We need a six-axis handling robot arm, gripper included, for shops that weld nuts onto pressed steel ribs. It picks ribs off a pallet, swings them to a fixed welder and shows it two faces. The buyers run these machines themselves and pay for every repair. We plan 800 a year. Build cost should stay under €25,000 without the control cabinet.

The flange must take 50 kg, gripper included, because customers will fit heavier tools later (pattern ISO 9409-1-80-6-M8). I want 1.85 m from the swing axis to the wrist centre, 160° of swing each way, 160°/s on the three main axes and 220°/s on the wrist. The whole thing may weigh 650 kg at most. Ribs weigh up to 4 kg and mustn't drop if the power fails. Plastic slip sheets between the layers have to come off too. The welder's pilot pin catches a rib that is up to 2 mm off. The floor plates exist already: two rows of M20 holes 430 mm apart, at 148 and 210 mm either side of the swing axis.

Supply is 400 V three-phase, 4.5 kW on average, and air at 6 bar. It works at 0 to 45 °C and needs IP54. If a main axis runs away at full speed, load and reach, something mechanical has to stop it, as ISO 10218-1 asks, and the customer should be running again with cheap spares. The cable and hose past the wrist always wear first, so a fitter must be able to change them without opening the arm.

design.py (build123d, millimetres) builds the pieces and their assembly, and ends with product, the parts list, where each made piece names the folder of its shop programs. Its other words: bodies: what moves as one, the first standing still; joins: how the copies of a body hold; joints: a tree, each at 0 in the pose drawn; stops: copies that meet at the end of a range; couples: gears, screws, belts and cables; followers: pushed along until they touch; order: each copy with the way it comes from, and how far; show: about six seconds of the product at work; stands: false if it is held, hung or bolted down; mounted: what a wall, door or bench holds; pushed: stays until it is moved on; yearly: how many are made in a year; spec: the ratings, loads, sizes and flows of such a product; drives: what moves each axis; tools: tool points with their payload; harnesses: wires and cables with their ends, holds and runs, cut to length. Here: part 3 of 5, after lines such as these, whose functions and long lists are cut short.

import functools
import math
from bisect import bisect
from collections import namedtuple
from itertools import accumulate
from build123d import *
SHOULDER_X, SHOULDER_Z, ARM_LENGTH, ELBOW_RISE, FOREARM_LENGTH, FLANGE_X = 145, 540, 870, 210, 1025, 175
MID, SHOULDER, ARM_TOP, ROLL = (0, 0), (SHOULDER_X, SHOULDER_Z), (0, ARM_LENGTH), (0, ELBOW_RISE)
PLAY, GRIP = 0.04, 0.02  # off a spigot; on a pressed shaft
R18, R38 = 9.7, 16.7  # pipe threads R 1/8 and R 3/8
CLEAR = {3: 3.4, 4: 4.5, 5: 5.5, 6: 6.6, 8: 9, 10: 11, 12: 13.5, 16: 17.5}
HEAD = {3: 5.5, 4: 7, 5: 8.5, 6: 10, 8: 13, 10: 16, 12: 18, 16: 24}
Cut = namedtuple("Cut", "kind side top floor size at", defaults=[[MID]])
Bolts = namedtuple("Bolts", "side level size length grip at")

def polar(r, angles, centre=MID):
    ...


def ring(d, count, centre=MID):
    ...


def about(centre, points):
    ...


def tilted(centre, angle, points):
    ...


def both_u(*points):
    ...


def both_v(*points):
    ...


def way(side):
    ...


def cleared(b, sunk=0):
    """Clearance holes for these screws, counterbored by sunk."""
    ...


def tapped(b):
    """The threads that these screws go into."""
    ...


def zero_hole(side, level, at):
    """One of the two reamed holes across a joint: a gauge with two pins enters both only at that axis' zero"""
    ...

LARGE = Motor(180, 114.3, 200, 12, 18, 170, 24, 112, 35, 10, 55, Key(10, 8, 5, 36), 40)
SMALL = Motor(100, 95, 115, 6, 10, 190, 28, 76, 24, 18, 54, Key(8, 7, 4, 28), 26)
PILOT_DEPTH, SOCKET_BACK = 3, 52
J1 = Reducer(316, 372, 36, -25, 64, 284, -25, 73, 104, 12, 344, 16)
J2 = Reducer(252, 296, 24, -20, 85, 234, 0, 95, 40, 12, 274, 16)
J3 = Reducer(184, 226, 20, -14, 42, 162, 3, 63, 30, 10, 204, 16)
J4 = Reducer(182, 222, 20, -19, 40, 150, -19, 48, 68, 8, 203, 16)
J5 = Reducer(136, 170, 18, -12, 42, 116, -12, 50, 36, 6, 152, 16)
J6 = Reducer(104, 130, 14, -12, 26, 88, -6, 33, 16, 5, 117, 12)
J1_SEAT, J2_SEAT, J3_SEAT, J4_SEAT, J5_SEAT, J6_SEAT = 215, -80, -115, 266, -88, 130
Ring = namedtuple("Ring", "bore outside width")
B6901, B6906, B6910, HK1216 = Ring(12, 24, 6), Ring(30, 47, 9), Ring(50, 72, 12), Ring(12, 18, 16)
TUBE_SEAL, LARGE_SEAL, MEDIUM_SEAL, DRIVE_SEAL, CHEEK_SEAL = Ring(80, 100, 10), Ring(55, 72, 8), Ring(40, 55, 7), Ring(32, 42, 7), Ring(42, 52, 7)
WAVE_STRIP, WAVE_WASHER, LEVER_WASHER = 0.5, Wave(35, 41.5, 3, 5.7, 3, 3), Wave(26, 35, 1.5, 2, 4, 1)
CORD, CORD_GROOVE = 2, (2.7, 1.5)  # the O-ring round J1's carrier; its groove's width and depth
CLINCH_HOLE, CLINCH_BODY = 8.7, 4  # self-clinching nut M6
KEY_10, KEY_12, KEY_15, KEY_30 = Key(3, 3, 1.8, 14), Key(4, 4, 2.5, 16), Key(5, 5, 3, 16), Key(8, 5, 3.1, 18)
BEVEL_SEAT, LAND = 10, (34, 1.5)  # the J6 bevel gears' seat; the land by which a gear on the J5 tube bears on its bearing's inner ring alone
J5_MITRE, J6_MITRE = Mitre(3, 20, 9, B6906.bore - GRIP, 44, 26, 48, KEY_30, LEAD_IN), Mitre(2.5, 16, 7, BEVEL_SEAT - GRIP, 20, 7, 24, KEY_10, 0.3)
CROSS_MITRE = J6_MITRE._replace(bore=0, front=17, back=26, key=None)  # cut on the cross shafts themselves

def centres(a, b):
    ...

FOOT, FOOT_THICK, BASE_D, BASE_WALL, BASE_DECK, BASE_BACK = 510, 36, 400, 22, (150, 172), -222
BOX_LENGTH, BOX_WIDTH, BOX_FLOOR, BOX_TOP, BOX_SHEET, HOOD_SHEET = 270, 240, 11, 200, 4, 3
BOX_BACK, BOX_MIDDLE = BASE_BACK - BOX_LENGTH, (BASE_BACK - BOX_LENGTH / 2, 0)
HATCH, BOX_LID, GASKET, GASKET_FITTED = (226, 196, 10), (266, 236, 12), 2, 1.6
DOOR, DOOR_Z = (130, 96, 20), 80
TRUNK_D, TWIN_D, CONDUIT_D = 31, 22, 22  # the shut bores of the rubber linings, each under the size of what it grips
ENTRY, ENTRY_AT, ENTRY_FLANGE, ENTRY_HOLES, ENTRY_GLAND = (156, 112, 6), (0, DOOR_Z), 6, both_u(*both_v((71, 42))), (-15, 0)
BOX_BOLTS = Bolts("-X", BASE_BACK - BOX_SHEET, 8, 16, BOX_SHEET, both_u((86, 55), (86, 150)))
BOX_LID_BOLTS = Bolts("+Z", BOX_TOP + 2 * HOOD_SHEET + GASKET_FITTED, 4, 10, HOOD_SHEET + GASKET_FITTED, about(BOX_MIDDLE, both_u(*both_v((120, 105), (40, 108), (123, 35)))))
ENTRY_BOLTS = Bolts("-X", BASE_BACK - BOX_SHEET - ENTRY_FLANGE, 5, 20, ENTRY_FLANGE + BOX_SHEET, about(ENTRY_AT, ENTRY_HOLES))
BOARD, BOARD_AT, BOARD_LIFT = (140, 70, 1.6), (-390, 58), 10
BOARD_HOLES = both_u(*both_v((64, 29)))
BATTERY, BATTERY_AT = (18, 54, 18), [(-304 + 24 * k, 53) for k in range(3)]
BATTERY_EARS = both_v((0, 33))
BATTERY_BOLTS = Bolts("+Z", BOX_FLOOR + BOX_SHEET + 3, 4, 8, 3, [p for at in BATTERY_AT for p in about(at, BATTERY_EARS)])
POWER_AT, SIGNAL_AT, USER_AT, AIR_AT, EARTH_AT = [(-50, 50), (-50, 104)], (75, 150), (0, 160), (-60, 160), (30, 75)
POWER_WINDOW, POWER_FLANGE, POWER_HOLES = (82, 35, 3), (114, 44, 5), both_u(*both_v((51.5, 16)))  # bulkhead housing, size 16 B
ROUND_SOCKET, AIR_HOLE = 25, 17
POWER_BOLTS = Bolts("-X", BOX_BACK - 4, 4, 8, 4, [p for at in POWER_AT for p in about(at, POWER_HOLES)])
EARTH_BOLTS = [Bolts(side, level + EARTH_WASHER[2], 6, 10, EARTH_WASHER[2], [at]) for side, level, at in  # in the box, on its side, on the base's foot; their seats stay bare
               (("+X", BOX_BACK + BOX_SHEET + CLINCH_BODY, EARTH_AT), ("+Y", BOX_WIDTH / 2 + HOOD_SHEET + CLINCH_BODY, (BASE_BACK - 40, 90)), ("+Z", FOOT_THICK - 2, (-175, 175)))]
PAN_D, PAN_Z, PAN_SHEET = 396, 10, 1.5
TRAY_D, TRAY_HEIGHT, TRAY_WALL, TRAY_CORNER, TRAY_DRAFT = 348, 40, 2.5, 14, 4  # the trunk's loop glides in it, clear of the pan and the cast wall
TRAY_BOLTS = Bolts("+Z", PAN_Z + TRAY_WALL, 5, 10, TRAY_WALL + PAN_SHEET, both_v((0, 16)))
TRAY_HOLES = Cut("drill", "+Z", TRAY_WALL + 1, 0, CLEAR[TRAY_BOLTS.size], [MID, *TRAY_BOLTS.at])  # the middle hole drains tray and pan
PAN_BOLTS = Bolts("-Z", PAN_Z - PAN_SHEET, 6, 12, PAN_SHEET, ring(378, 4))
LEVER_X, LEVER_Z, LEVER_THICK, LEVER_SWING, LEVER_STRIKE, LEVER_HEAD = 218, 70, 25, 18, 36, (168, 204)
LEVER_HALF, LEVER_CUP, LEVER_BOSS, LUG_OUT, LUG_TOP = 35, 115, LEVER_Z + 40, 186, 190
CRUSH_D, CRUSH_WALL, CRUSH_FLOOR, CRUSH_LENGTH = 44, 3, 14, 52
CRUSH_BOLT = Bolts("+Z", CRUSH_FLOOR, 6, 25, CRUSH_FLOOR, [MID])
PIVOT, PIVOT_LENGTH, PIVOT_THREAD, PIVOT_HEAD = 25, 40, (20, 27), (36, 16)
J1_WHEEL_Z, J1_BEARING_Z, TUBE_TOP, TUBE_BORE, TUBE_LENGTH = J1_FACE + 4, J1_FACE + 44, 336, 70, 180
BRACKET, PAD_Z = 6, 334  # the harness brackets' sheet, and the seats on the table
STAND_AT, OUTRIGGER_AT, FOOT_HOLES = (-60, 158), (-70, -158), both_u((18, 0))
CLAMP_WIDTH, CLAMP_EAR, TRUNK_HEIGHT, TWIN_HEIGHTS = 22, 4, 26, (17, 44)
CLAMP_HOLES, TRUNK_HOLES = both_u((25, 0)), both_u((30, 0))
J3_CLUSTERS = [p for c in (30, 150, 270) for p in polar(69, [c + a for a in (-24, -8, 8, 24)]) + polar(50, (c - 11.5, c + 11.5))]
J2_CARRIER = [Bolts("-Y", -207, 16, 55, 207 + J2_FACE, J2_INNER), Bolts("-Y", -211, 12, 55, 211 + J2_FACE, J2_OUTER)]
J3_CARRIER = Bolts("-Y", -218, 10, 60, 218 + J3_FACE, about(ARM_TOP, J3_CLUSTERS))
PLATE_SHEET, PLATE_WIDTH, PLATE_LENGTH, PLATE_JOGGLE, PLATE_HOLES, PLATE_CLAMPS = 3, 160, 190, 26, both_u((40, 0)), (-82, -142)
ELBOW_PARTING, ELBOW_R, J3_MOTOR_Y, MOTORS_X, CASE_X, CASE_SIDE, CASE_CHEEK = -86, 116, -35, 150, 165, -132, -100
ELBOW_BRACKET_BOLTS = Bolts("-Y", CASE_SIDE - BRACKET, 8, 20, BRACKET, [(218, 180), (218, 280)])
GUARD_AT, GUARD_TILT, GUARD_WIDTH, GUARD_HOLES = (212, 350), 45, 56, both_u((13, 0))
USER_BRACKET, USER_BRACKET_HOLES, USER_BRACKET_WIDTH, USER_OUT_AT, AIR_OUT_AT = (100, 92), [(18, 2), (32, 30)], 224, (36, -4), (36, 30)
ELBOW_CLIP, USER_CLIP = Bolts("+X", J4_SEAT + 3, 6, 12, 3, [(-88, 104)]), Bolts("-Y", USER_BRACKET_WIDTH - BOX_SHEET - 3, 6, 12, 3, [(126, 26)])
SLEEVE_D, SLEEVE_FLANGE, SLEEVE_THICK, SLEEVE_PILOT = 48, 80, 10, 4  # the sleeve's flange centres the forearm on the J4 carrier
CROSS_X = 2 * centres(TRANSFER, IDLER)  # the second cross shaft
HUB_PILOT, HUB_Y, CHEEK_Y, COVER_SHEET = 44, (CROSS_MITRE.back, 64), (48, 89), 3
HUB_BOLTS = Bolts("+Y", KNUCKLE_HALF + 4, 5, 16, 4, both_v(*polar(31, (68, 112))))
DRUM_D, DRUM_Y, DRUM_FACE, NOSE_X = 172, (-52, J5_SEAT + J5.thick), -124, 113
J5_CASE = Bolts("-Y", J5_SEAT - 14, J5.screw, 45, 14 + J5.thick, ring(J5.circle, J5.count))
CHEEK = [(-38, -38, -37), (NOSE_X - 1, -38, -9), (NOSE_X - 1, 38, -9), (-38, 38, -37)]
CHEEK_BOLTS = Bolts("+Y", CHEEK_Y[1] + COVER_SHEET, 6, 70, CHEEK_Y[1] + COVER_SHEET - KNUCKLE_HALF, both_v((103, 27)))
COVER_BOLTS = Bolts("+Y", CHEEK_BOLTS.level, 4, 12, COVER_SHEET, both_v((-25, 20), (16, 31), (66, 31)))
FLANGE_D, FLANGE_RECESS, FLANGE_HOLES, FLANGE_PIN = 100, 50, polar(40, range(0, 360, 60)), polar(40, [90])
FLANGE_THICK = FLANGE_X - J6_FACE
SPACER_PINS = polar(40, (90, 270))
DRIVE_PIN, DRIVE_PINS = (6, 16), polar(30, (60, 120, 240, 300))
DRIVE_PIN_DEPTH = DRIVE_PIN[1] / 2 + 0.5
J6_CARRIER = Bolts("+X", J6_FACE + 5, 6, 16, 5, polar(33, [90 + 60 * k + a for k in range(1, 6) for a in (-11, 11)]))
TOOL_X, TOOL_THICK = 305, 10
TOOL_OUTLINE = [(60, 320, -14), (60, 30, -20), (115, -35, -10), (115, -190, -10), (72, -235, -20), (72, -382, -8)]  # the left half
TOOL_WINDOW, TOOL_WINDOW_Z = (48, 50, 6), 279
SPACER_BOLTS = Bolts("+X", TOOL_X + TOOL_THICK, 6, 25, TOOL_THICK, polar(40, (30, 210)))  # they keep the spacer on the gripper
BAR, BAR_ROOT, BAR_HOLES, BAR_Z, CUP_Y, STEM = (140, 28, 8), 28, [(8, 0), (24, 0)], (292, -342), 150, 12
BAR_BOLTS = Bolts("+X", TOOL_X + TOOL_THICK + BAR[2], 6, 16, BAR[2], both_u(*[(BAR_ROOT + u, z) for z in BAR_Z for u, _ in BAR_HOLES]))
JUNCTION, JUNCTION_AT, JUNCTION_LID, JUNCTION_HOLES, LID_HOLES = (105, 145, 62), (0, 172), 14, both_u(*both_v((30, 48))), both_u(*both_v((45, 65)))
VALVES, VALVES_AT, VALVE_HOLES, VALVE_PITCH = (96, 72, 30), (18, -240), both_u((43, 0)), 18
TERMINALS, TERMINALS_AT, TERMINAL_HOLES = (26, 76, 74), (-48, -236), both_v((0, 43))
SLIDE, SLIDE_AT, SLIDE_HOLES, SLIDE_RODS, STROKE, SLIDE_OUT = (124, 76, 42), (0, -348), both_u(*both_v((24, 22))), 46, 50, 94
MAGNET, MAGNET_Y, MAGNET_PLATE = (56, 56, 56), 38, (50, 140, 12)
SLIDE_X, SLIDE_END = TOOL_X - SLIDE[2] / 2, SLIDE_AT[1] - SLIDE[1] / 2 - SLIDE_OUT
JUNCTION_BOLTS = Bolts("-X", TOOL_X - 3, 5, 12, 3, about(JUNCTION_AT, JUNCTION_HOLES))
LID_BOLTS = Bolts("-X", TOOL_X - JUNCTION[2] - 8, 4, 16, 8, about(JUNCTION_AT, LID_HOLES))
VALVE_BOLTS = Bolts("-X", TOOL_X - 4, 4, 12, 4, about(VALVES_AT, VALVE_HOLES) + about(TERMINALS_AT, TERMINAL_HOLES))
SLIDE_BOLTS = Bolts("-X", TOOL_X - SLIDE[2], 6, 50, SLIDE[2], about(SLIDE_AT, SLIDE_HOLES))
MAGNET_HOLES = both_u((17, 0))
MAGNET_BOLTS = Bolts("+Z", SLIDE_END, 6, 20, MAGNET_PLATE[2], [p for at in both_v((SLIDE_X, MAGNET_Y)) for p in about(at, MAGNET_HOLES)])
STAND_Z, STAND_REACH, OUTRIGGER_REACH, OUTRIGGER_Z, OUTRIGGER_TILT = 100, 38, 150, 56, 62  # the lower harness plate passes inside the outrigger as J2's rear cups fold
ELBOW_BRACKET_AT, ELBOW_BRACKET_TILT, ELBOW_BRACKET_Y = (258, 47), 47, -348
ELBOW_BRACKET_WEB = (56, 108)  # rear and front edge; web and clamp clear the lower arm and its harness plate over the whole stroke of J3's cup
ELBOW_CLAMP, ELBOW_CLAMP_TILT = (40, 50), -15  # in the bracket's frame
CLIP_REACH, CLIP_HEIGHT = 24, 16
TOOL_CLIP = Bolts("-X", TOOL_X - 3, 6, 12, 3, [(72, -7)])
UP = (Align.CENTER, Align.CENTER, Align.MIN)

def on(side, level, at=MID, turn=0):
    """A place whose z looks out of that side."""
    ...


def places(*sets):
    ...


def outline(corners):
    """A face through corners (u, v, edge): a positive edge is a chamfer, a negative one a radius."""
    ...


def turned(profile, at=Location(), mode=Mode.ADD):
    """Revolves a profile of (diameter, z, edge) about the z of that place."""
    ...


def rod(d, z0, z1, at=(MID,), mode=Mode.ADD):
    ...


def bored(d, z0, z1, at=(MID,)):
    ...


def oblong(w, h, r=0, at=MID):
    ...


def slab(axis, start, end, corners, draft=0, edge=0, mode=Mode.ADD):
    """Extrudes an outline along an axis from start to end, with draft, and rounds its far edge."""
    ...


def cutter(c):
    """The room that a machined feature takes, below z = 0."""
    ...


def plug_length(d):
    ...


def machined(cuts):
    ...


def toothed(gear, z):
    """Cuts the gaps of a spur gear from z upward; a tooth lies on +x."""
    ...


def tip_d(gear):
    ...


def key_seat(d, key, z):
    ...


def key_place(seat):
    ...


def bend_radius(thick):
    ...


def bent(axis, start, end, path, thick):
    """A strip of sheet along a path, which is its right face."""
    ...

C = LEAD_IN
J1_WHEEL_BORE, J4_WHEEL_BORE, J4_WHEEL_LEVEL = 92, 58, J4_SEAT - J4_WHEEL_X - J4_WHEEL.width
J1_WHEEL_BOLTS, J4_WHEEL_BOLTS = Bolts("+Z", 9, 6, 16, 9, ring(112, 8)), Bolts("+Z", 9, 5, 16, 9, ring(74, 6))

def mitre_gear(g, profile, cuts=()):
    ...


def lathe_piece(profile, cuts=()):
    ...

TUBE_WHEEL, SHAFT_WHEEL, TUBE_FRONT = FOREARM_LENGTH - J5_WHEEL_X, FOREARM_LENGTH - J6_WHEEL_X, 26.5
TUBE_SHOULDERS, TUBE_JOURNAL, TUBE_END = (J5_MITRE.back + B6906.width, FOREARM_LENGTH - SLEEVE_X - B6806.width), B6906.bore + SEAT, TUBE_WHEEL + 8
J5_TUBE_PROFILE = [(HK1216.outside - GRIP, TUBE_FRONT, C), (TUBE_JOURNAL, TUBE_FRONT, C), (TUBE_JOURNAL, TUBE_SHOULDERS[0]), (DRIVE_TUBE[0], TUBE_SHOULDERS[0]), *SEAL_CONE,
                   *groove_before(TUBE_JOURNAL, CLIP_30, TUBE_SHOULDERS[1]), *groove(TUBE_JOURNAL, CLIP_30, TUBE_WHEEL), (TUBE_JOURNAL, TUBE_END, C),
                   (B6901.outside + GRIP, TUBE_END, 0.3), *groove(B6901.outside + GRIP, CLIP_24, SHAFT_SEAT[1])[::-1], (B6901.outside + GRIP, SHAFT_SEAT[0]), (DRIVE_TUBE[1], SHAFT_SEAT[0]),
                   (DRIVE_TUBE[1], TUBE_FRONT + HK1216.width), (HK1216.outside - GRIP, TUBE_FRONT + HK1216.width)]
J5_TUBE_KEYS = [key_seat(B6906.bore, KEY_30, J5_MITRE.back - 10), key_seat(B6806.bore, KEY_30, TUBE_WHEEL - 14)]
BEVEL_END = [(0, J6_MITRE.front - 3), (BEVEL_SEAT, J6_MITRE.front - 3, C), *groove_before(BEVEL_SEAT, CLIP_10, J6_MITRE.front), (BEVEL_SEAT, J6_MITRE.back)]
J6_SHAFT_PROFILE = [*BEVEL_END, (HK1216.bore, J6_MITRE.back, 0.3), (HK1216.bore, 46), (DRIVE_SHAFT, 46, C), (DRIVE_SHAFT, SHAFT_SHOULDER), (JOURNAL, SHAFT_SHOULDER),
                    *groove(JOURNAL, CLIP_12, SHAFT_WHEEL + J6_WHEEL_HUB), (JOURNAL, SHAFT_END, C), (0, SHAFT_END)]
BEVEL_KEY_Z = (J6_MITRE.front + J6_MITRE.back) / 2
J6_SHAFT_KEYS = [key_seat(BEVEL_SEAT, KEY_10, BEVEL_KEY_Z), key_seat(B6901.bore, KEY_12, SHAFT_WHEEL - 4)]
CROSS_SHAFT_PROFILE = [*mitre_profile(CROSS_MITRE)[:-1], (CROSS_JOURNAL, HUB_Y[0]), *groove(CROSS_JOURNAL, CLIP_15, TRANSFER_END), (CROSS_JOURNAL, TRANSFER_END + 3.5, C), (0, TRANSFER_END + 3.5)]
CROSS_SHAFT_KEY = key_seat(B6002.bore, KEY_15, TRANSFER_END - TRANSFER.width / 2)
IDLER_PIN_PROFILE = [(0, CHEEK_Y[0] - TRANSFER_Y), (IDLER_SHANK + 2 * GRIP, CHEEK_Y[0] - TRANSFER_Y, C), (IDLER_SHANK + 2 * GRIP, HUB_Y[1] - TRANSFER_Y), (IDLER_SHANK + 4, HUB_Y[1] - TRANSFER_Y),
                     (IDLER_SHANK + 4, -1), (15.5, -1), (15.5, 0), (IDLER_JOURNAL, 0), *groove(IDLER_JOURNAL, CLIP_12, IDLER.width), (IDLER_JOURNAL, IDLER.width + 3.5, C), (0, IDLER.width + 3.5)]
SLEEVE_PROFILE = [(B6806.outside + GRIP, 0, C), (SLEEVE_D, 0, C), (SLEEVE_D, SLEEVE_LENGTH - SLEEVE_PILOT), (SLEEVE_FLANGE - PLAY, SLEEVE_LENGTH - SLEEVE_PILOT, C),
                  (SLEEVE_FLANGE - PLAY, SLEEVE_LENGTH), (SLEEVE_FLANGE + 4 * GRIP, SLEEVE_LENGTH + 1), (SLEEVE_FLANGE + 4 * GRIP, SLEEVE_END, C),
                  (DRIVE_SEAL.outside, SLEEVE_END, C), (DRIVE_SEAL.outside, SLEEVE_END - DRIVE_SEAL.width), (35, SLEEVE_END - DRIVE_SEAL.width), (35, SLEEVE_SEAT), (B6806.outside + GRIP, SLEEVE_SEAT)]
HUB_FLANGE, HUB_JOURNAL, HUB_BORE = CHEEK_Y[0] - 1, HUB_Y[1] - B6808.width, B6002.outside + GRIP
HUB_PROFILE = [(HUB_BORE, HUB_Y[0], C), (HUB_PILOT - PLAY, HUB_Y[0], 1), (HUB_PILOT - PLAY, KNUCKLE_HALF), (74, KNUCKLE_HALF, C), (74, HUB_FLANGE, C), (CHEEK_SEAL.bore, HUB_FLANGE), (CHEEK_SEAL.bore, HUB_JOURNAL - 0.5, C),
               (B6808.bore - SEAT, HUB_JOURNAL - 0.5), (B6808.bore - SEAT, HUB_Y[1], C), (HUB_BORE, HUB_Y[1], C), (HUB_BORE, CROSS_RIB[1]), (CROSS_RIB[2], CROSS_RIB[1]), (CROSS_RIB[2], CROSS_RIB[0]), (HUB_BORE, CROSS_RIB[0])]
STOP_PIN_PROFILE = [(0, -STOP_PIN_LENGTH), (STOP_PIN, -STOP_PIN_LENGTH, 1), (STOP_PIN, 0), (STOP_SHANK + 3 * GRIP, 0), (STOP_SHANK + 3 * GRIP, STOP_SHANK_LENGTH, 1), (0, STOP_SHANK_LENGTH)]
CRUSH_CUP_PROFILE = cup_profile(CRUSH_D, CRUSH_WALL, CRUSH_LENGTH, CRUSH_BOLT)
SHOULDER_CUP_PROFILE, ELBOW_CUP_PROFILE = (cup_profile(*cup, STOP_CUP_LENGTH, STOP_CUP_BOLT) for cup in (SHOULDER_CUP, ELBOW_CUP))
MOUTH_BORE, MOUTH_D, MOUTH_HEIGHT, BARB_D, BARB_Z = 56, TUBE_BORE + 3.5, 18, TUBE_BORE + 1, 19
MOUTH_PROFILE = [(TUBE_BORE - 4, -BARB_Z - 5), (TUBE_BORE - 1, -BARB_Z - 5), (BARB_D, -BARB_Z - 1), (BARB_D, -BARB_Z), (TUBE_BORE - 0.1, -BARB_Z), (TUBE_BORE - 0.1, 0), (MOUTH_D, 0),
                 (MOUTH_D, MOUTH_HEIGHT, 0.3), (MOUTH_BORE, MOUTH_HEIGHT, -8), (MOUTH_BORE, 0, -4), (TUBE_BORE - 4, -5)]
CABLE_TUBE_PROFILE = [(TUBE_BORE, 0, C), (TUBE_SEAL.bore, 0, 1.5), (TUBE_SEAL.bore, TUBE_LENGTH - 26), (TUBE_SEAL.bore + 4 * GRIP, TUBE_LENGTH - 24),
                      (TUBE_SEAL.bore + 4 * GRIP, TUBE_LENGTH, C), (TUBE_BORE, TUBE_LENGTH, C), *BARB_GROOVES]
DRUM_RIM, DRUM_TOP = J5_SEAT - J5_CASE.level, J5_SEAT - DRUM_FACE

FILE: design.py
DRUM_COVER_PROFILE = [(0, DRUM_TOP - 11), (104, DRUM_TOP - 11), (104, 16), (J5.body, 16), (J5.body, 0, C), (DRUM_D, 0, C), (DRUM_D, DRUM_RIM + 7, -4), (139, DRUM_RIM + 7), (130, DRUM_TOP, -7), (0, DRUM_TOP)]
DRUM_PORT = Cut("port", "+Z", DRUM_TOP, DRUM_TOP - 12, R18, [(22, 14)])
DRUM_COVER_CUTS = [*cleared(J5_CASE._replace(side="+Z", level=DRUM_RIM, grip=DRUM_RIM), 7), DRUM_PORT]
FLANGE_PROFILE = [(0, 0), (J6.carrier, 0), (J6.carrier, -5, C), (FLANGE_D, -5, C), (FLANGE_D, FLANGE_THICK, 1), (FLANGE_RECESS, FLANGE_THICK, C), (FLANGE_RECESS, 6), (0, 6)]
FLANGE_CUTS = [*cleared(J6_CARRIER._replace(side="+Z", level=J6_CARRIER.grip), FLANGE_THICK - J6_CARRIER.grip), Cut("thread", "+Z", FLANGE_THICK, -5, 8, FLANGE_HOLES),
               Cut("ream", "+Z", FLANGE_THICK, -1, 8, FLANGE_PIN),  # the tool's pin stops on the carrier, its shank 2 below the face
               zero_hole("-Y", -FLANGE_D / 2, (0, FLANGE_THICK / 2))]
DRIVE_PIN_HOLES = Cut("drill", "-Z", 0, DRIVE_PIN_DEPTH, DRIVE_PIN[0], DRIVE_PINS)

SPACER = TOOL_X - FLANGE_X
SPACER_PROFILE = [(40, -5, C), (FLANGE_RECESS - PLAY, -5, C), (FLANGE_RECESS - PLAY, 0), (FLANGE_D - 2, 0, 1), (FLANGE_D - 2, SPACER, 1), (FLANGE_RECESS - 0.4, SPACER),
                  (FLANGE_RECESS - 0.4, SPACER + 5, C), (40, SPACER + 5, C)]
SPACER_CUTS = [Cut("drill", "+Z", SPACER, SPACER / 2, CLEAR[8], FLANGE_HOLES), Cut("drill", "-Z", 0, SPACER / 2 + 1, CLEAR[8], FLANGE_HOLES), Cut("ream", "-Z", 0, 13, 8, FLANGE_PIN),
               Cut("ream", "+Z", SPACER, SPACER - 10, 8, SPACER_PINS), tapped(SPACER_BOLTS._replace(side="+Z", level=SPACER + TOOL_THICK))]


def make_j5_drive_tube():
    return lathe_piece(J5_TUBE_PROFILE, J5_TUBE_KEYS)


def make_j6_drive_shaft():
    return lathe_piece(J6_SHAFT_PROFILE, J6_SHAFT_KEYS)


def make_cross_shaft():
    return mitre_gear(CROSS_MITRE, CROSS_SHAFT_PROFILE, [CROSS_SHAFT_KEY])


def make_idler_pin():
    return lathe_piece(IDLER_PIN_PROFILE)


def make_bearing_sleeve():
    return lathe_piece(SLEEVE_PROFILE)


def make_wrist_hub():
    return lathe_piece(HUB_PROFILE, cleared(HUB_BOLTS._replace(side="+Z"), HUB_FLANGE - HUB_BOLTS.level))


def make_cable_tube():
    return lathe_piece(CABLE_TUBE_PROFILE)


def make_tube_mouth():
    return lathe_piece(MOUTH_PROFILE)


def make_stop_pin():
    return lathe_piece(STOP_PIN_PROFILE)


def make_crush_cup():
    return lathe_piece(CRUSH_CUP_PROFILE)


def make_shoulder_crush_cup():
    return lathe_piece(SHOULDER_CUP_PROFILE)


def make_elbow_crush_cup():
    return lathe_piece(ELBOW_CUP_PROFILE)


def make_drum_cover():
    return lathe_piece(DRUM_COVER_PROFILE, DRUM_COVER_CUTS)


def make_tool_flange():
    return lathe_piece(FLANGE_PROFILE, [*FLANGE_CUTS, DRIVE_PIN_HOLES])


def make_gripper_spacer():
    return lathe_piece(SPACER_PROFILE, SPACER_CUTS)


# ---------------------------------------------------------------- sheet and plate
def holes(side, level, thick, size, at, kind="laser"):
    return Cut(kind, side, level, level - way(side) * thick, size, at)


def threads_for(b, thick):
    return holes(b.side, b.level - way(b.side) * b.grip, thick, b.size, b.at, "thread")


def clinch_holes(b, thick):
    return holes(b.side, b.level - way(b.side) * b.grip, thick, CLINCH_HOLE, b.at, "drill")


def holes_for(b):
    return holes(b.side, b.level, b.grip, CLEAR[b.size], b.at)


BOX_CUTS = [holes_for(BOX_BOLTS), holes_for(ENTRY_BOLTS), holes("+X", BASE_BACK, BOX_SHEET, DOOR, [ENTRY_AT]), holes("-X", BOX_BACK, BOX_SHEET, POWER_WINDOW, POWER_AT),
            holes("-X", BOX_BACK, BOX_SHEET, ROUND_SOCKET + 0.4, [SIGNAL_AT, USER_AT]), holes("-X", BOX_BACK, BOX_SHEET, AIR_HOLE, [AIR_AT]),
            holes("-X", BOX_BACK, BOX_SHEET, CLINCH_HOLE, [EARTH_AT], "drill"), holes("+Z", BOX_FLOOR + BOX_SHEET, BOX_SHEET, 3, about(BOARD_AT, BOARD_HOLES), "thread"),
            *[threads_for(b, BOX_SHEET) for b in (POWER_BOLTS, BATTERY_BOLTS)]]
HOOD_CUTS = [holes("-Z", BOX_TOP, HOOD_SHEET, HATCH, [BOX_MIDDLE]), threads_for(BOX_LID_BOLTS, HOOD_SHEET), holes("+Y", BOX_WIDTH / 2 + HOOD_SHEET, HOOD_SHEET, CLINCH_HOLE, EARTH_BOLTS[1].at, "drill")]


def make_connector_box():
    """Floor and end walls. The hood is welded on all round, which leaves the hatch as the only opening on top."""
    with BuildPart() as piece:
        bent("Y", -BOX_WIDTH / 2, BOX_WIDTH / 2, [(BOX_BACK, BOX_TOP), (BOX_BACK, BOX_FLOOR), (BASE_BACK, BOX_FLOOR), (BASE_BACK, BOX_TOP)], BOX_SHEET)
        fillet(piece.edges().filter_by(Axis.X).group_by(Axis.Z)[-1], bend_radius(HOOD_SHEET))
        machined(BOX_CUTS)
    return piece.part


def make_box_hood():
    half, top = BOX_WIDTH / 2 + HOOD_SHEET, BOX_TOP + HOOD_SHEET
    with BuildPart() as piece:
        bent("X", BOX_BACK, BASE_BACK, [(half, BOX_FLOOR), (half, top), (-half, top), (-half, BOX_FLOOR)], HOOD_SHEET)
        machined(HOOD_CUTS)
    return piece.part


def make_box_lid():
    with BuildPart() as piece:
        slab("Z", 0, HOOD_SHEET, oblong(*BOX_LID, BOX_MIDDLE))
        bored(CLEAR[BOX_LID_BOLTS.size], 0, HOOD_SHEET, BOX_LID_BOLTS.at)
    return piece.part


def make_lid_gasket():
    with BuildPart() as piece:
        slab("Z", 0, GASKET, oblong(*BOX_LID, BOX_MIDDLE))
        slab("Z", 0, GASKET, oblong(*HATCH, BOX_MIDDLE), mode=Mode.SUBTRACT)
        bored(CLEAR[BOX_LID_BOLTS.size], 0, GASKET, BOX_LID_BOLTS.at)
    return piece.part


def make_base_pan():
    with BuildPart() as piece:
        rod(PAN_D, 0, PAN_SHEET)
        bored(CLEAR[PAN_BOLTS.size], 0, PAN_SHEET, PAN_BOLTS.at)
        machined([TRAY_HOLES])
    return piece.part


def tray_profile(inset, top):
    rim, slope = TRAY_D - 2 * inset, 2 * math.tan(math.radians(TRAY_DRAFT))
    return [(0, inset), (rim + slope * (inset - TRAY_HEIGHT), inset, inset - TRAY_CORNER), (rim + slope * (top - TRAY_HEIGHT), top), (0, top)]


def make_loop_tray():
    with BuildPart() as piece:
        turned(tray_profile(0, TRAY_HEIGHT))
        turned(tray_profile(TRAY_WALL, TRAY_HEIGHT), mode=Mode.SUBTRACT)
        machined([TRAY_HOLES])
    return piece.part


LEVER_CUPS = [on(side, way(side) * LEVER_HALF, (LEVER_CUP, LEVER_THICK / 2)) for side in ("-X", "+X")]
LEVER_EYE = holes("+Z", LEVER_THICK, LEVER_THICK, PIVOT, [MID], "ream")


def stop_lever_blank():
    head = tilted(MID, -LEVER_SWING, [(-LEVER_STRIKE, z) for z in LEVER_HEAD])  # this flank stands upright against the pin when the lever lies over
    edge = [(LEVER_HALF, LEVER_CUP + end * (CRUSH_D / 2 + 4)) for end in (-1, 1)]
    side = [(26, -26, -14), *[(*p, -4) for p in edge + head]]
    with BuildPart() as piece:
        slab("Z", 0, LEVER_THICK, side + [(-u, v, r) for u, v, r in side[::-1]])
    return piece.part


def make_stop_lever():
    with BuildPart() as piece:
        add(stop_lever_blank())
        machined([LEVER_EYE])
        with Locations(*LEVER_CUPS):
            machined([tapped(CRUSH_BOLT)])
    return piece.part


# The two brackets on the turret stand on their feet at the origin.
FOOT_CUT = holes("+Z", BRACKET, BRACKET, CLEAR[8], FOOT_HOLES)
STAND_BOLTS = Bolts("-Y", STAND_REACH - BRACKET - CLAMP_EAR, 6, 12, CLAMP_EAR, tilted((0, STAND_Z), 90, TRUNK_HOLES))
OUTRIGGER_BOLTS = Bolts("-Y", -OUTRIGGER_REACH - CLAMP_EAR, 6, 12, CLAMP_EAR, tilted((0, OUTRIGGER_Z), -OUTRIGGER_TILT, CLAMP_HOLES))
STAND_CUTS, OUTRIGGER_CUTS = ([FOOT_CUT, threads_for(b, BRACKET)] for b in (STAND_BOLTS, OUTRIGGER_BOLTS))


def make_clamp_stand():
    with BuildPart() as piece:
        bent("X", -32, 32, [(-14, 0), (STAND_REACH, 0), (STAND_REACH, STAND_Z + 44)], BRACKET)
        machined(STAND_CUTS)
    return piece.part


def make_shoulder_bracket():
    with BuildPart() as piece:
        bent("X", -38, 38, [(-OUTRIGGER_REACH, OUTRIGGER_Z + 36), (-OUTRIGGER_REACH, 0), (14, 0)], BRACKET)
        machined(OUTRIGGER_CUTS)
    return piece.part


PLATE_FACE = -PLATE_JOGGLE - PLATE_SHEET
PLATE_CLAMP_BOLTS = [Bolts("-Y", PLATE_FACE - CLAMP_EAR, 6, 12, CLAMP_EAR, about((0, z), CLAMP_HOLES)) for z in PLATE_CLAMPS]
PLATE_CUTS = [holes("+Y", 0, PLATE_SHEET, CLEAR[8], PLATE_HOLES), *[clinch_holes(b, PLATE_SHEET) for b in PLATE_CLAMP_BOLTS]]


def make_harness_plate():
    with BuildPart() as piece:
        bent("X", -PLATE_WIDTH / 2, PLATE_WIDTH / 2, [(-PLATE_JOGGLE, 24 - PLATE_LENGTH), (-PLATE_JOGGLE, -20 - PLATE_JOGGLE), (0, -20), (0, 24)], PLATE_SHEET)
        machined(PLATE_CUTS)
    return piece.part


ELBOW_CLAMP_BOLTS = Bolts("+Y", ELBOW_BRACKET_Y + BRACKET + CLAMP_EAR, 6, 10, CLAMP_EAR, tilted(ELBOW_CLAMP, ELBOW_CLAMP_TILT - 90, CLAMP_HOLES))
ELBOW_BRACKET_HOLES = tilted(MID, -ELBOW_BRACKET_TILT, about([-v for v in ELBOW_BRACKET_AT], ELBOW_BRACKET_BOLTS.at))
ELBOW_BRACKET_CUTS = [holes_for(ELBOW_BRACKET_BOLTS._replace(at=ELBOW_BRACKET_HOLES)), threads_for(ELBOW_CLAMP_BOLTS, BRACKET)]


def make_elbow_bracket():
    (rear, front), y = ELBOW_BRACKET_WEB, ELBOW_BRACKET_Y
    with BuildPart() as piece:
        bent("X", rear, front, [(y, 30), (y, 0), (CASE_SIDE, 0), (CASE_SIDE, 30)], BRACKET)
        slab("Y", CASE_SIDE, CASE_SIDE - BRACKET, [(rear, 26), (front, 26), (152, 84, -20), (152, 160, -10), (168, 184, -8), (134, 210, -8), (rear, 132, -8)])
        slab("Y", y, y + BRACKET, [(-30, 17, -4), (146, 17, -8), (144, 52, -12), (114, 68, -20), (32, 88, -20), (-10, 82, -8)])
        machined(ELBOW_BRACKET_CUTS)
    return piece.part


GUARD_PATH = [(0, -12), (0, 24), (-42, 58), (-86, -42), (-90, -94)]  # its tail passes inside the lower arm as J3's rear cup folds


def make_harness_guard():
    with BuildPart() as piece:
        bent("X", -GUARD_WIDTH / 2, GUARD_WIDTH / 2, GUARD_PATH, BRACKET)
        machined([holes("+Y", 0, BRACKET, CLEAR[8], GUARD_HOLES)])
        (y0, z0), (y1, z1) = GUARD_PATH[2:4]
        with Locations(*[Plane((x, y0 + (y1 - y0) * (z0 - 1.5) / (z0 - z1), 1.5), (1, 0, 0), (0, z0 - z1, y1 - y0)) for x, _ in GUARD_HOLES]):  # the driver's way to its screws
            add(Pos(0, 0, 2 * BRACKET) * cutter(holes("+Z", 0, 4 * BRACKET, (14, 22, 7), [MID])), mode=Mode.SUBTRACT)
    return piece.part


SOCKET_BRACKET_CUTS = [holes("-X", 0, BOX_SHEET, CLEAR[6], USER_BRACKET_HOLES), threads_for(USER_CLIP, BOX_SHEET),
                       holes("-Y", 0, BOX_SHEET, ROUND_SOCKET + 0.4, [USER_OUT_AT]), holes("-Y", 0, BOX_SHEET, AIR_HOLE, [AIR_OUT_AT])]


def make_socket_bracket():
    with BuildPart() as piece:
        bent("Z", -24, 46, [(USER_CLIP.at[0][0] + 12, USER_BRACKET_WIDTH), (0, USER_BRACKET_WIDTH), (0, 0), (58, 0)], BOX_SHEET)
        machined(SOCKET_BRACKET_CUTS)
    return piece.part


TOOL_PLATE_CUTS = [holes("+Z", TOOL_THICK, TOOL_THICK, *hole) for hole in ((TOOL_WINDOW, [(0, TOOL_WINDOW_Z)]), (FLANGE_RECESS, [MID]), (CLEAR[8], FLANGE_HOLES, "drill"),
                                                                           (CLEAR[6], SPACER_BOLTS.at, "drill"), (8, SPACER_PINS, "ream"))]
TOOL_PLATE_CUTS += [holes("+Z", TOOL_THICK, TOOL_THICK, b.size, b.at, "thread") for b in (BAR_BOLTS, JUNCTION_BOLTS, VALVE_BOLTS, SLIDE_BOLTS, TOOL_CLIP)]


def make_gripper_plate():
    with BuildPart() as piece:
        slab("Z", 0, TOOL_THICK, TOOL_OUTLINE + [(-y, z, r) for y, z, r in TOOL_OUTLINE[::-1]])
        machined(TOOL_PLATE_CUTS)
    return piece.part


def make_cup_arm():
    length, width, thick = BAR
    with BuildPart() as piece:
        slab("Z", 0, thick, oblong(length + 4, width, 5, (length / 2 - 2, 0)))
        machined([holes("+Z", thick, thick, CLEAR[6], BAR_HOLES), holes("+Z", thick, thick, (90, STEM + 0.5, STEM / 2 + 0.25), [(length - 53, 0)])])
    return piece.part


def make_cheek_cover():
    with BuildPart() as piece:
        slab("Z", 0, COVER_SHEET, CHEEK)
        for b in (CHEEK_BOLTS, COVER_BOLTS):
            bored(CLEAR[b.size], 0, COVER_SHEET, b.at)
    return piece.part


def make_encoder_board():
    with BuildPart() as piece:
        Box(*BOARD, align=UP)
        bored(3.2, 0, BOARD[2], BOARD_HOLES)
    return piece.part


# ---------------------------------------------------------------- bought units
def socket_level(m):
    return m.length - SOCKET_BACK


def encoder_socket(m):
    return on("+Z", m.length + m.cap + 10) if m is SMALL else on("+X", m.cap_d / 2 + 10, (0, m.length + m.cap / 2))


def motor_stator(m):
    """Flange face on z = 0, body above it, power socket toward +x."""
    half, flat, stack = m.frame / 2, m.circle / 2 - HEAD[m.screw] / 2 - 2, m.length - 46
    corner = m.frame - flat * math.sqrt(2)
    with BuildPart() as piece:
        slab("Z", 0, m.flange, [(u, v, m.frame / 14) for u, v, _ in oblong(m.frame, m.frame)])
        for z0, z1, less in ((m.flange, 40, 0), (40, socket_level(m) - 30, 4), (socket_level(m) - 30, m.length, 0)):  # end shield, stack, brake housing
            slab("Z", z0, z1, [(u, v, corner - less / 2) for u, v, _ in oblong(m.frame - less, m.frame - less)], edge=4 * (z1 == m.length))
        rod(m.pilot - PLAY, -PILOT_DEPTH, 0)
        turned([(0, m.length), (m.cap_d + 6, m.length), (m.cap_d, m.length + m.cap, -6), (0, m.length + m.cap)])
        turned([(0, m.length + m.cap), (m.cap_d / 2, m.length + m.cap), (m.cap_d / 2, m.length + m.cap + 3, 1.5), (0, m.length + m.cap + 3)])
        rib = Solid.extrude(Plane.XZ.offset(-2) * outline([(m.cap_d / 2 - 2, m.length - 1), (flat - 3, m.length - 1), (flat - 3, m.length + 2), (m.cap_d / 2 - 2, m.length + m.cap - 8)]), (0, -4, 0))
        with PolarLocations(0, 8, 22.5):  # the encoder cap's ribs, and its four screws
            add(rib)
        with Locations(*[(*at, m.length + m.cap) for at in ring(m.cap_d - 20, 4)]):
            add(cap_screw(4, 4))
        rim = [outline([(u, v, corner - less / 2) for u, v, _ in oblong(m.frame - less, m.frame - less)]) for less in (-2, 2)]
        add(Solid.extrude(lift(m.length - 14) * Face(rim[0].outer_wire(), [rim[1].outer_wire()]), (0, 0, 1.5)), mode=Mode.SUBTRACT)  # the rear cover's seam
        with Locations(on("+X", half - 1, (0, socket_level(m)))):
            Box(m.socket + 10, m.socket + 10, 6, align=UP)
            Cylinder(m.socket / 2, 13, align=UP)
        turned([(0, -14), (18, -14), (18, 0, 1), (0, 0)], encoder_socket(m))
        bored(CLEAR[m.screw], 0, m.flange, ring(m.circle, 4))
        rotor, brake, journal = 0.56 * m.frame + 1.2, 0.7 * m.frame, m.shaft + 5.06
        turned([(0, -PILOT_DEPTH), (journal, -PILOT_DEPTH), (journal, 24), (rotor, 24), (rotor, stack), (brake, stack), (brake, m.length - 14), (20.06, m.length - 14),
                (20.06, m.length), (56, m.length), (56, m.length + 20), (0, m.length + 20)], mode=Mode.SUBTRACT)
    return piece.part


def shaft_screw(m):
    return 8 if m is LARGE else 6


def motor_rotor(m):
    with BuildPart() as piece:
        turned([(0, 20 - m.reach), (shaft_screw(m), 20 - m.reach), (shaft_screw(m), -m.reach), (m.shaft, -m.reach, C), (m.shaft, -m.collar), (m.shaft + 5, -m.collar), (m.shaft + 5, 24.1),
                (0.56 * m.frame, 24.1), (0.56 * m.frame, m.length - 46.1), (20, m.length - 46.1), (20, m.length - 1), (9, m.length - 1), (9, m.length + 12), (0, m.length + 12)])
        slab("X", m.shaft / 2 - m.key.seat, m.shaft / 2 - m.key.seat + m.key.height, oblong(m.key.width, m.key.length, m.key.width / 2, (0, -(m.reach + m.collar) / 2)))
    return piece.part


def motor_brake(m):
    return lathe_piece([(21, m.length - 46), (0.7 * m.frame, m.length - 46), (0.7 * m.frame, m.length - 14), (21, m.length - 14)])


def motor_encoder():
    return lathe_piece([(0, 13), (9.2, 13), (9.2, 0), (54, 0), (54, 18, 2), (0, 18)])


def plug_sizes(m):
    """How far the angled plug's axis stands from the socket."""
    return 0.9 * m.socket, 1.5 * m.socket


def motor_plug(m):
    """An angled power plug: its mouth on z = 0, its tail toward +x."""
    d, (high, tail) = m.socket, plug_sizes(m)
    with BuildPart() as piece:
        turned([(0, 0), (d, 0), (d, -7), (d + 5, -7, 1), (d + 5, 0.35 * d, 1), (d - 2, 0.35 * d), (d - 2, high + d / 2, -0.3 * d), (0, high + d / 2)])
        turned([(0, 0), (d - 8, 0), (d - 8, tail - 16), (d - 1, tail - 16, 1), (d - 1, tail, 3), (0, tail)], on("+X", 0, (0, high)))
    return piece.part


def main_bearing_sizes(r):
    """The reducer's two angular-contact bearings: their ring, and their levels."""
    width, first = round(r.body / 16), max(r.inner, r.back) + 3
    return Ring(r.carrier - width / 2, r.carrier + width, width), (first, r.front - 3 - width)


def pilot(d):
    """A reducer's spigot for that bore: the larger, the more play."""
    return round(d - max(PLAY, d / 1900), 2)


def reducer_case(r):
    race, levels = main_bearing_sizes(r)
    with BuildPart() as piece:
        turned([(r.carrier + 1, r.back), (pilot(r.body), r.back, 1), (pilot(r.body), 0), (r.flange, 0, 1), (r.flange, r.thick, 1), (pilot(r.body), r.thick), (pilot(r.body), r.front, 1), (r.carrier + 1, r.front)])
        for z in levels:
            bored(race.outside, z, z + race.width)
        bored(CLEAR[r.screw], 0, r.thick, ring(r.circle, r.count))
        if r is J5:
            slab("Z", r.back - 3, r.back, tilted(MID, 45, [p[:2] for p in oblong(r.body - 8, 20)]))
            rod(r.bore + 12, r.back - 3, r.back)
            bored(r.carrier + 1, r.back - 0.5, r.back)
            bored(r.bore, r.back - 3, r.back)
    return piece.part


def main_bearing(r):
    race = main_bearing_sizes(r)[0]
    return plain_ring(race._replace(bore=race.bore + 0.06))


def carrier_threads(r, *sets):
    return [Cut("thread", "+Z", r.face, r.face + b.grip - b.length - 3, b.size, b.at) for b in sets]


def through_carrier(r, b):
    return cleared(b._replace(side="-Z", level=r.face - b.grip), r.face - b.grip - r.inner)


def crank_bores(r, pinion, crank, angles):
    return Cut("drill", "+Z", r.face, r.inner, r.bore * 0.8 + 0.06, polar(centres(pinion, crank), angles))


J2_TAPS, CORD_Z = carrier_threads(J2, *J2_CARRIER), J1.face - 3.5
J3_TAPS, J6_TAPS = carrier_threads(J3, J3_CARRIER._replace(at=J3_CLUSTERS)), carrier_threads(J6, J6_CARRIER)
COLLAR = (10, 16)  # where a reducer's inner bearing holds its input


def reducer_carrier(r, cuts, cranks=None, spigot=0):
    race, levels = main_bearing_sizes(r)
    d = pilot(r.carrier)
    tracks = [p for z in levels for p in ((d, z - 0.03), (race.bore, z - 0.03), (race.bore, z + race.width + 0.03), (d, z + race.width + 0.03))]
    if r is J1:
        (low, high), floor = (CORD_Z + end * CORD_GROOVE[0] / 2 for end in (-1, 1)), d - 2 * CORD_GROOVE[1]
        tracks += [(d, low), (floor, low), (floor, high), (d, high)]
    nose = [(spigot - PLAY, r.face), (spigot - PLAY, r.face + 3, C), (J5_MITRE.hub + 4, r.face + 3), (J5_MITRE.hub + 4, r.face - 12), (r.bore, r.face - 12)] if spigot else [(r.bore, r.face)]
    with BuildPart() as piece:
        turned([(r.bore, r.inner), (d, r.inner), *tracks, (d, r.face, C), *nose])
        bored((cranks.size if cranks else r.bore) + 7, COLLAR[0] - 0.05, COLLAR[1] + 0.05, cranks.at if cranks else [MID])
        machined([*cuts, cranks] if cranks else cuts)
    return piece.part


def collared(d):
    return [(d, COLLAR[0]), (d + 6, COLLAR[0]), (d + 6, COLLAR[1]), (d, COLLAR[1])]


def reducer_crank(r, gear):
    top = r.inner - 1
    with BuildPart() as piece:
        turned([(0, top - gear.width), (tip_d(gear), top - gear.width), (tip_d(gear), top), (r.bore * 0.8, top), *collared(r.bore * 0.8), (r.bore * 0.8, r.face - 12), (0, r.face - 12)])
        toothed(gear, top - gear.width)
    return piece.part


J1_HUB_TAPS = Cut("thread", "+Z", J1_WHEEL_Z - J1_SEAT, J1_WHEEL_Z - J1_SEAT - 10, J1_WHEEL_BOLTS.size, J1_WHEEL_BOLTS.at)
J4_HUB_TAPS = Cut("thread", "-Z", -J4_WHEEL_LEVEL, J4.back - 1, J4_WHEEL_BOLTS.size, J4_WHEEL_BOLTS.at)


def j1_centre_gear():
    d, seat, bore = J1.bore - 0.06, J1_HUB_TAPS.top, TUBE_SEAL.bore + 4
    return lathe_piece([(bore, J1.back), (d, J1.back), *collared(d), (d, seat - 12), (126, seat - 12), (126, seat), (J1_WHEEL_BORE - PLAY, seat), (J1_WHEEL_BORE - PLAY, seat + 6, C), (bore, seat + 6)], [J1_HUB_TAPS])

def j4_centre_gear():
    d, seat, bore = J4.bore - 0.06, J4_HUB_TAPS.top, SLEEVE_D + 3
    return lathe_piece([(bore, seat - 6), (J4_WHEEL_BORE - PLAY, seat - 6, C), (J4_WHEEL_BORE - PLAY, seat), (88, seat), (88, J4.back - 1), (d, J4.back - 1), *collared(d), (d, J4.front), (bore, J4.front)], [J4_HUB_TAPS])


def j5_input_shaft():
    d, apex = J5.bore - 0.06, -J5_SEAT
    with BuildPart() as piece:
        turned([(0, J5.back - 3), (d, J5.back - 3), *collared(d), (d, apex - J5_MITRE.back), (TUBE_JOURNAL, apex - J5_MITRE.back), (TUBE_JOURNAL, apex - TUBE_FRONT, C), (0, apex - TUBE_FRONT)])
        add(key_place(key_seat(B6906.bore, KEY_30, apex - J5_MITRE.back + 10)) * parallel_key(KEY_30))
    return piece.part


def j6_input_shaft():
    d, apex = J6.bore - 0.06, CROSS_X - J6_SEAT
    nose = [(p[0], p[1] + apex, *p[2:]) for p in (*BEVEL_END, (d, J6_MITRE.back))]
    with BuildPart() as piece:
        turned([*nose, *collared(d), (d, J6.front), (0, J6.front)])
        add(key_place(key_seat(BEVEL_SEAT, KEY_10, apex + BEVEL_KEY_Z)) * parallel_key(KEY_10))
    return piece.part


# ---------------------------------------------------------------- standard parts
def plain_ring(r, inside=0, outside=0):
    return lathe_piece([(r[0], 0, inside), (r[1], 0, outside), (r[1], r[2], outside), (r[0], r[2], inside)])


def ball_row(b, play=0):
    """Where a bearing's rings meet, round its row of balls."""
    land, track = (b.bore + share * (b.outside - b.bore) + 2 * play for share in (0.34, 0.75))
    near, far = 0.25 * b.width - play, 0.75 * b.width + play
    return [(land, 0), (land, near), (track, near), (track, far), (land, far), (land, b.width)]


def inner_ring(b):
    return lathe_piece([(b.bore, 0, 0.3), *ball_row(b), (b.bore, b.width, 0.3)])


def outer_ring(b):
    """Its seal or cage lies a little below its faces."""
    lip, ((land, _), *row, _) = b.bore + 0.68 * (b.outside - b.bore), ball_row(b, 0.03)
    return lathe_piece([(b.outside, 0, 0.3), (lip, 0), (lip, 0.4), (land, 0.4), *row, (land, b.width - 0.4), (lip, b.width - 0.4), (lip, b.width), (b.outside, b.width, 0.3)])


def circlip(clip):
    bore, outside = sorted(clip[:2])
    with BuildPart() as piece:
        add(plain_ring((bore, outside, clip.width)))
        slab("Z", 0, clip.width, oblong(outside, 2 if bore == clip.groove else 5, 0, (-outside / 2, 0)), mode=Mode.SUBTRACT)
    return piece.part


def wave_washer(size, pressed=0.1):
    """Nested turns are drawn as one. It is drawn a tenth into each face that it presses on."""
    r, high, strip = size.outside / 2 + 0.5, size.width + 2 * pressed, size.turns * WAVE_STRIP
    waves = [(r * (k / 2 - 1), (high - strip) * (k % 2) - pressed) for k in range(5)]
    with BuildPart() as piece:
        slab("Y", -r, r, waves + [(u, z + strip) for u, z in waves[::-1]])
        rod(size.outside, -1, high, mode=Mode.INTERSECT)
        bored(size.bore, -1, high)
    return piece.part


def o_ring(bore):
    with BuildPart() as piece:
        Torus((bore + CORD) / 2, CORD / 2)
    return piece.part


def drive_pin():
    return plain_ring((3, *DRIVE_PIN), outside=0.4)


def clinch_nut():
    """Its body on z = 0, its knurled shank in the sheet."""
    return lathe_piece([(6, -2.2), (CLINCH_HOLE + 3 * GRIP, -2.2), (CLINCH_HOLE + 3 * GRIP, 0), (11, 0), (11, CLINCH_BODY, C), (6, CLINCH_BODY)])


def lip_seal(s):
    return lathe_piece([(s.bore, 0), (s.outside, 0, C), (s.outside, s.width), (s.outside - 4, s.width), (s.outside - 4, 2.5), (s.bore + 4, 2.5), (s.bore + 3, s.width - 1), (s.bore, s.width - 2)])


def parallel_key(key):
    with BuildPart() as piece:
        slab("Z", 0, key.height, oblong(key.width, key.length, key.width / 2))
    return piece.part


def hexagon(flats):
    return polar(flats / math.sqrt(3), range(0, 360, 60))


@functools.cache
def cap_screw(size, length):
    with BuildPart() as piece:
        turned([(0, -length), (size, -length, 0.1 * size), (size, 0), (HEAD[size], 0), (HEAD[size], size, 0.1 * size), (0, size)])
        slab("Z", size, 0.45 * size, hexagon(0.8 * size), mode=Mode.SUBTRACT)
    return piece.part


def screws(frame, *sets):
    return [frame * place * cap_screw(b.size, b.length) for b in sets for place in places(b)]


def grease_plug(d):
    with BuildPart() as piece:
        turned([(0, -plug_length(d)), (d, -plug_length(d), C), (d, 0), (d + 3, 0), (d + 3, 2, C), (0, 2)])
        slab("Z", 2, -3, hexagon(d / 2), mode=Mode.SUBTRACT)
    return piece.part


def dowel_pin():
    return lathe_piece([(0, 0), (8, 0, C), (8, 20, C), (0, 20)])


def diamond_pin():
    """Its free end bears only on two lands, toward +x and -x."""
    with BuildPart() as piece:
        slab("Z", 0, 10, [(5.2, 0), (0, 3.3), (-5.2, 0), (0, -3.3)])
        turned([(0, 0), (8 - PLAY, 0, C), (8 - PLAY, 10), (0, 10)], mode=Mode.INTERSECT)
        turned([(0, 10), (8 + GRIP, 10), (8 + GRIP, 20, C), (0, 20)])
    return piece.part


def shoulder_screw():
    (size, length), (head, high) = PIVOT_THREAD, PIVOT_HEAD
    with BuildPart() as piece:
        turned([(0, -PIVOT_LENGTH - length), (size, -PIVOT_LENGTH - length, 2), (size, -PIVOT_LENGTH), (PIVOT - PLAY, -PIVOT_LENGTH), (PIVOT - PLAY, 0), (head, 0), (head, high, 2), (0, high)])
        slab("Z", high, high / 2, hexagon(12), mode=Mode.SUBTRACT)
    return piece.part


def standoff():
    with BuildPart() as piece:
        slab("Z", 0, BOARD_LIFT, hexagon(5.5))
        rod(3, -5, 0)
        bored(3, 3, BOARD_LIFT)
    return piece.part


def battery_pack():
    with BuildPart() as piece:
        slab("Z", 0, BATTERY[2], oblong(*BATTERY[:2], 4), edge=3)
        slab("Z", 0, 3, oblong(12, BATTERY[1] + 24, 5))
        bored(CLEAR[4], 0, 3, BATTERY_EARS)
    return piece.part


def power_socket():
    with BuildPart() as piece:
        slab("Z", 0, 4, oblong(*POWER_FLANGE))
        slab("Z", -12, 0, oblong(POWER_WINDOW[0] - 1, POWER_WINDOW[1] - 1, 4))
        slab("Z", 0, 28, oblong(93, 43, 5))
        slab("Z", 14, 28, oblong(86, 36, 2), mode=Mode.SUBTRACT)
        bored(CLEAR[4], 0, 4, POWER_HOLES)
    return piece.part


def cable_entry():
    """Its two halves close a soft insert round the trunk's sleeve."""
    with BuildPart() as piece:
        slab("Z", 0, ENTRY_FLANGE, oblong(*ENTRY))
        slab("Z", -BOX_SHEET, 0, oblong(DOOR[0] - 1, DOOR[1] - 1, DOOR[2]))
        turned([(0, 0), (56, 0), (56, 20, -4), (0, 20)], Pos(*ENTRY_GLAND))
        bored(TRUNK_D, -BOX_SHEET, 20, [ENTRY_GLAND])
        bored(CLEAR[ENTRY_BOLTS.size], 0, ENTRY_FLANGE, ENTRY_HOLES)
    return piece.part


def tube_grommet():
    """Slit along one side, it wraps round the trunk and plugs the upper mouth; its bead springs out under the mouth's neck."""
    top = MOUTH_HEIGHT + 6
    return lathe_piece([(MOUTH_BORE - 8, -10), (MOUTH_BORE - 2, -10), (MOUTH_BORE + 4, -3), (MOUTH_BORE + 0.4, 0), (MOUTH_BORE + 0.4, MOUTH_HEIGHT), (MOUTH_D, MOUTH_HEIGHT), (MOUTH_D, top - 3, 1),
                        (TRUNK_D, top, 1), (TRUNK_D, top - 12)])


def button_screw():
    b = TRAY_BOLTS
    with BuildPart() as piece:
        turned([(0, -b.length), (b.size, -b.length, 0.5), (b.size, 0), (9.5, 0), (9.5, 2.75, -2.3), (0, 2.75)])
        slab("Z", 2.75, 0.8, hexagon(3), mode=Mode.SUBTRACT)
    return piece.part


def bulkhead(d, bore=0):
    """A round panel socket or air union: its shoulder on z = 0, its thread below."""
    with BuildPart() as piece:
        slab("Z", 0, 5, hexagon(d + 5))
        rod(d, -14, 22)
        bored(d - 6, 20, 22)
        if bore:
            bored(bore, -14, 20)
    return piece.part


def lock_nut(d, thick=5, rim=3):
    with BuildPart() as piece:
        slab("Z", 0, thick, hexagon(d + 2 * rim))
        bored(d, 0, thick)
    return piece.part


def harness_clamp(d, heights, fixing):
    """A hinged saddle on z = 0; the bundles run along y."""
    half = d / 2 + 3.5
    with BuildPart() as piece:
        slab("Z", 0, CLAMP_EAR, oblong(2 * fixing[1][0] + 14, CLAMP_WIDTH, 3))
        slab("Y", -CLAMP_WIDTH / 2, CLAMP_WIDTH / 2, [(-half, 0), (half, 0), (half, heights[-1] + half, -half), (-half, heights[-1] + half, -half)])
        machined([Cut("drill", "+Y", CLAMP_WIDTH, -CLAMP_WIDTH, d, [(0, z) for z in heights])])
        bored(CLEAR[6], 0, CLAMP_EAR, fixing)
    return piece.part


def conduit_clip():
    """A hinged holder with its screw at the origin; the conduit runs along x."""
    with BuildPart() as piece:
        slab("Z", 0, 3, oblong(16, CLIP_REACH + 10, 2, (0, 3 - CLIP_REACH / 2)))
        turned([(CONDUIT_D, -8), (2 * CLIP_HEIGHT - 3, -8), (2 * CLIP_HEIGHT - 3, 8), (CONDUIT_D, 8)], on("+X", 0, (-CLIP_REACH, CLIP_HEIGHT)))
        bored(CLEAR[6], 0, 3)
    return piece.part


# ---------------------------------------------------------------- the gripper's bought parts; those on the plate's back stand on z = 0, y downward
GLANDS, GLAND_LENGTH = [on(side, way(side) * JUNCTION[0] / 2, (y, 34)) for side, y in (("+X", 20), ("-X", 44), ("-X", 14))], 16


def junction_box():
    with BuildPart() as piece:
        slab("Z", 0, JUNCTION[2], oblong(*JUNCTION[:2], 6))
        slab("Z", 3, JUNCTION[2], [(u, v, 17) for u, v, _ in oblong(JUNCTION[0] - 6, JUNCTION[1] - 6)], mode=Mode.SUBTRACT)
        slab("Z", 3, 36, oblong(72, 42, 1))  # its row of terminals
        for at in GLANDS:
            turned([(0, -3), (16, -3), (16, 0), (0, 0)], at, Mode.SUBTRACT)
        bored(CLEAR[5], 0, 3, JUNCTION_HOLES)
        bored(4, JUNCTION[2] - 10, JUNCTION[2], LID_HOLES)
    return piece.part


def cable_gland():
    with BuildPart() as piece:
        slab("Z", 0, 5, hexagon(22))
        turned([(0, -6), (16, -6), (16, 1), (20, 1), (20, GLAND_LENGTH, -5), (0, GLAND_LENGTH)])
    return piece.part


def tool_socket():
    with BuildPart() as piece:
        slab("Z", 0, 5, hexagon(19))
        rod(16, -6, 0)
        rod(12, 0, GLAND_LENGTH)
    return piece.part


def junction_lid():
    with BuildPart() as piece:
        slab("Z", 0, JUNCTION_LID, oblong(*JUNCTION[:2], 6), edge=2)
        slab("Z", 0, JUNCTION_LID - 3, [(u, v, 17) for u, v, _ in oblong(JUNCTION[0] - 6, JUNCTION[1] - 6)], mode=Mode.SUBTRACT)
        machined(cleared(LID_BOLTS._replace(side="+Z", level=LID_BOLTS.grip, at=LID_HOLES), JUNCTION_LID - LID_BOLTS.grip))
    return piece.part


VALVE_STATIONS, VALVE_TOP, FITTING = [VALVE_PITCH * (k - 1.5) for k in range(4)], VALVES[2] + 26, (11, 14)
VALVE_PORTS, VALVE_INLET = [(x, y) for x in VALVE_STATIONS for y in (-14, 18)], (24, 18)


def valve_block():
    with BuildPart() as piece:
        slab("Z", 0, 4, oblong(VALVES[0], 24, 3))
        slab("Z", 0, VALVES[2], oblong(4 * VALVE_PITCH + 2, VALVES[1], 2))
        for x in VALVE_STATIONS:
            slab("Z", VALVES[2], VALVE_TOP, oblong(VALVE_PITCH - 2, VALVES[1] - 4, 2, (x, 0)))
        rod(FITTING[0], VALVE_TOP, VALVE_TOP + FITTING[1], VALVE_PORTS)
        turned([(0, 0), (14, 0), (14, FITTING[1], 1), (0, FITTING[1])], on("-Y", -VALVES[1] / 2, VALVE_INLET))
        bored(CLEAR[4], 0, 4, VALVE_HOLES)
    return piece.part


def terminal_block():
    with BuildPart() as piece:
        slab("Z", 0, 4, oblong(16, TERMINALS[1] + 20, 3))
        slab("Z", 0, TERMINALS[2], oblong(*TERMINALS[:2], 2))
        bored(7, TERMINALS[2] - 5, TERMINALS[2], [(0, 13 * k) for k in range(-2, 3)])
        bored(CLEAR[4], 0, 4, TERMINAL_HOLES)
    return piece.part


def slide_body():
    with BuildPart() as piece:
        slab("Y", -SLIDE[1] / 2, SLIDE[1] / 2, oblong(SLIDE[0], SLIDE[2], 4, (0, SLIDE[2] / 2)))
        bored(CLEAR[6], 0, SLIDE[2], SLIDE_HOLES)
        end, axis = SLIDE[1] / 2, [(0, SLIDE[2] / 2)]
        machined([Cut("drill", "+Y", end, -end, 16.06, both_u((SLIDE_RODS, SLIDE[2] / 2))), Cut("drill", "+Y", end, 0, 12.06, axis), Cut("drill", "+Y", end - 10, end - 20 - STROKE, 25, axis)])
    return piece.part


def slide_rods():
    """Piston, rods and end plate; the plate's top on z = 0."""
    with BuildPart() as piece:
        slab("Z", -MAGNET_PLATE[2], 0, oblong(*MAGNET_PLATE[:2], 4))
        rod(16, 0, SLIDE_OUT + SLIDE[1] - STROKE, both_v((0, SLIDE_RODS)))
        rod(12, 0, SLIDE_OUT + 10)
        rod(24.9, SLIDE_OUT + 10, SLIDE_OUT + 20)
        bored(CLEAR[6], -MAGNET_PLATE[2], 0, about((-SLIDE_X, 0), MAGNET_BOLTS.at))
        bored(8, -MAGNET_PLATE[2], 0, [SENSOR_AT])
    return piece.part


SENSOR_AT, SENSOR_TOP, SENSOR_GAP = (-17, 0), 12, 1  # it is screwed down to that gap behind the magnets' faces and locked; it is sure of steel at 1.6


def part_sensor():
    with BuildPart() as piece:
        rod(8, SENSOR_GAP - MAGNET_PLATE[2] - MAGNET[2], SENSOR_TOP)
    return piece.part


def magnet():
    with BuildPart() as piece:
        slab("Z", 0, -MAGNET[2], oblong(*MAGNET[:2], 5), edge=1.5)
        bored(6, -11, 0, MAGNET_HOLES)
    return piece.part


STEM_BACK, CUP_REACH = -34, 52


def cup_stem():
    """A sprung stem with a spigot on its rear end; its shoulder on z = 0."""
    with BuildPart() as piece:
        rod(STEM, STEM_BACK + 8, 0)
        slab("Z", 0, 6, hexagon(STEM + 6))
        rod(9, STEM_BACK - 6, CUP_REACH - 14)
    return piece.part


def suction_cup():
    z = CUP_REACH
    return lathe_piece([(8.7, z - 24), (18, z - 24, 1), (18, z - 15), (32, z - 11), (24, z - 7), (40, z), (36, z), (19, z - 7), (24, z - 11), (5, z - 12), (5, z - 14), (8.7, z - 14)])


# ---------------------------------------------------------------- where things sit
def meshed(turn, a, b, toward):
    """How far gear b is turned to mesh with gear a, which is turned so and sees it in that direction."""
    return toward + 180 + 180 / b.teeth - (turn - toward) * a.teeth / b.teeth
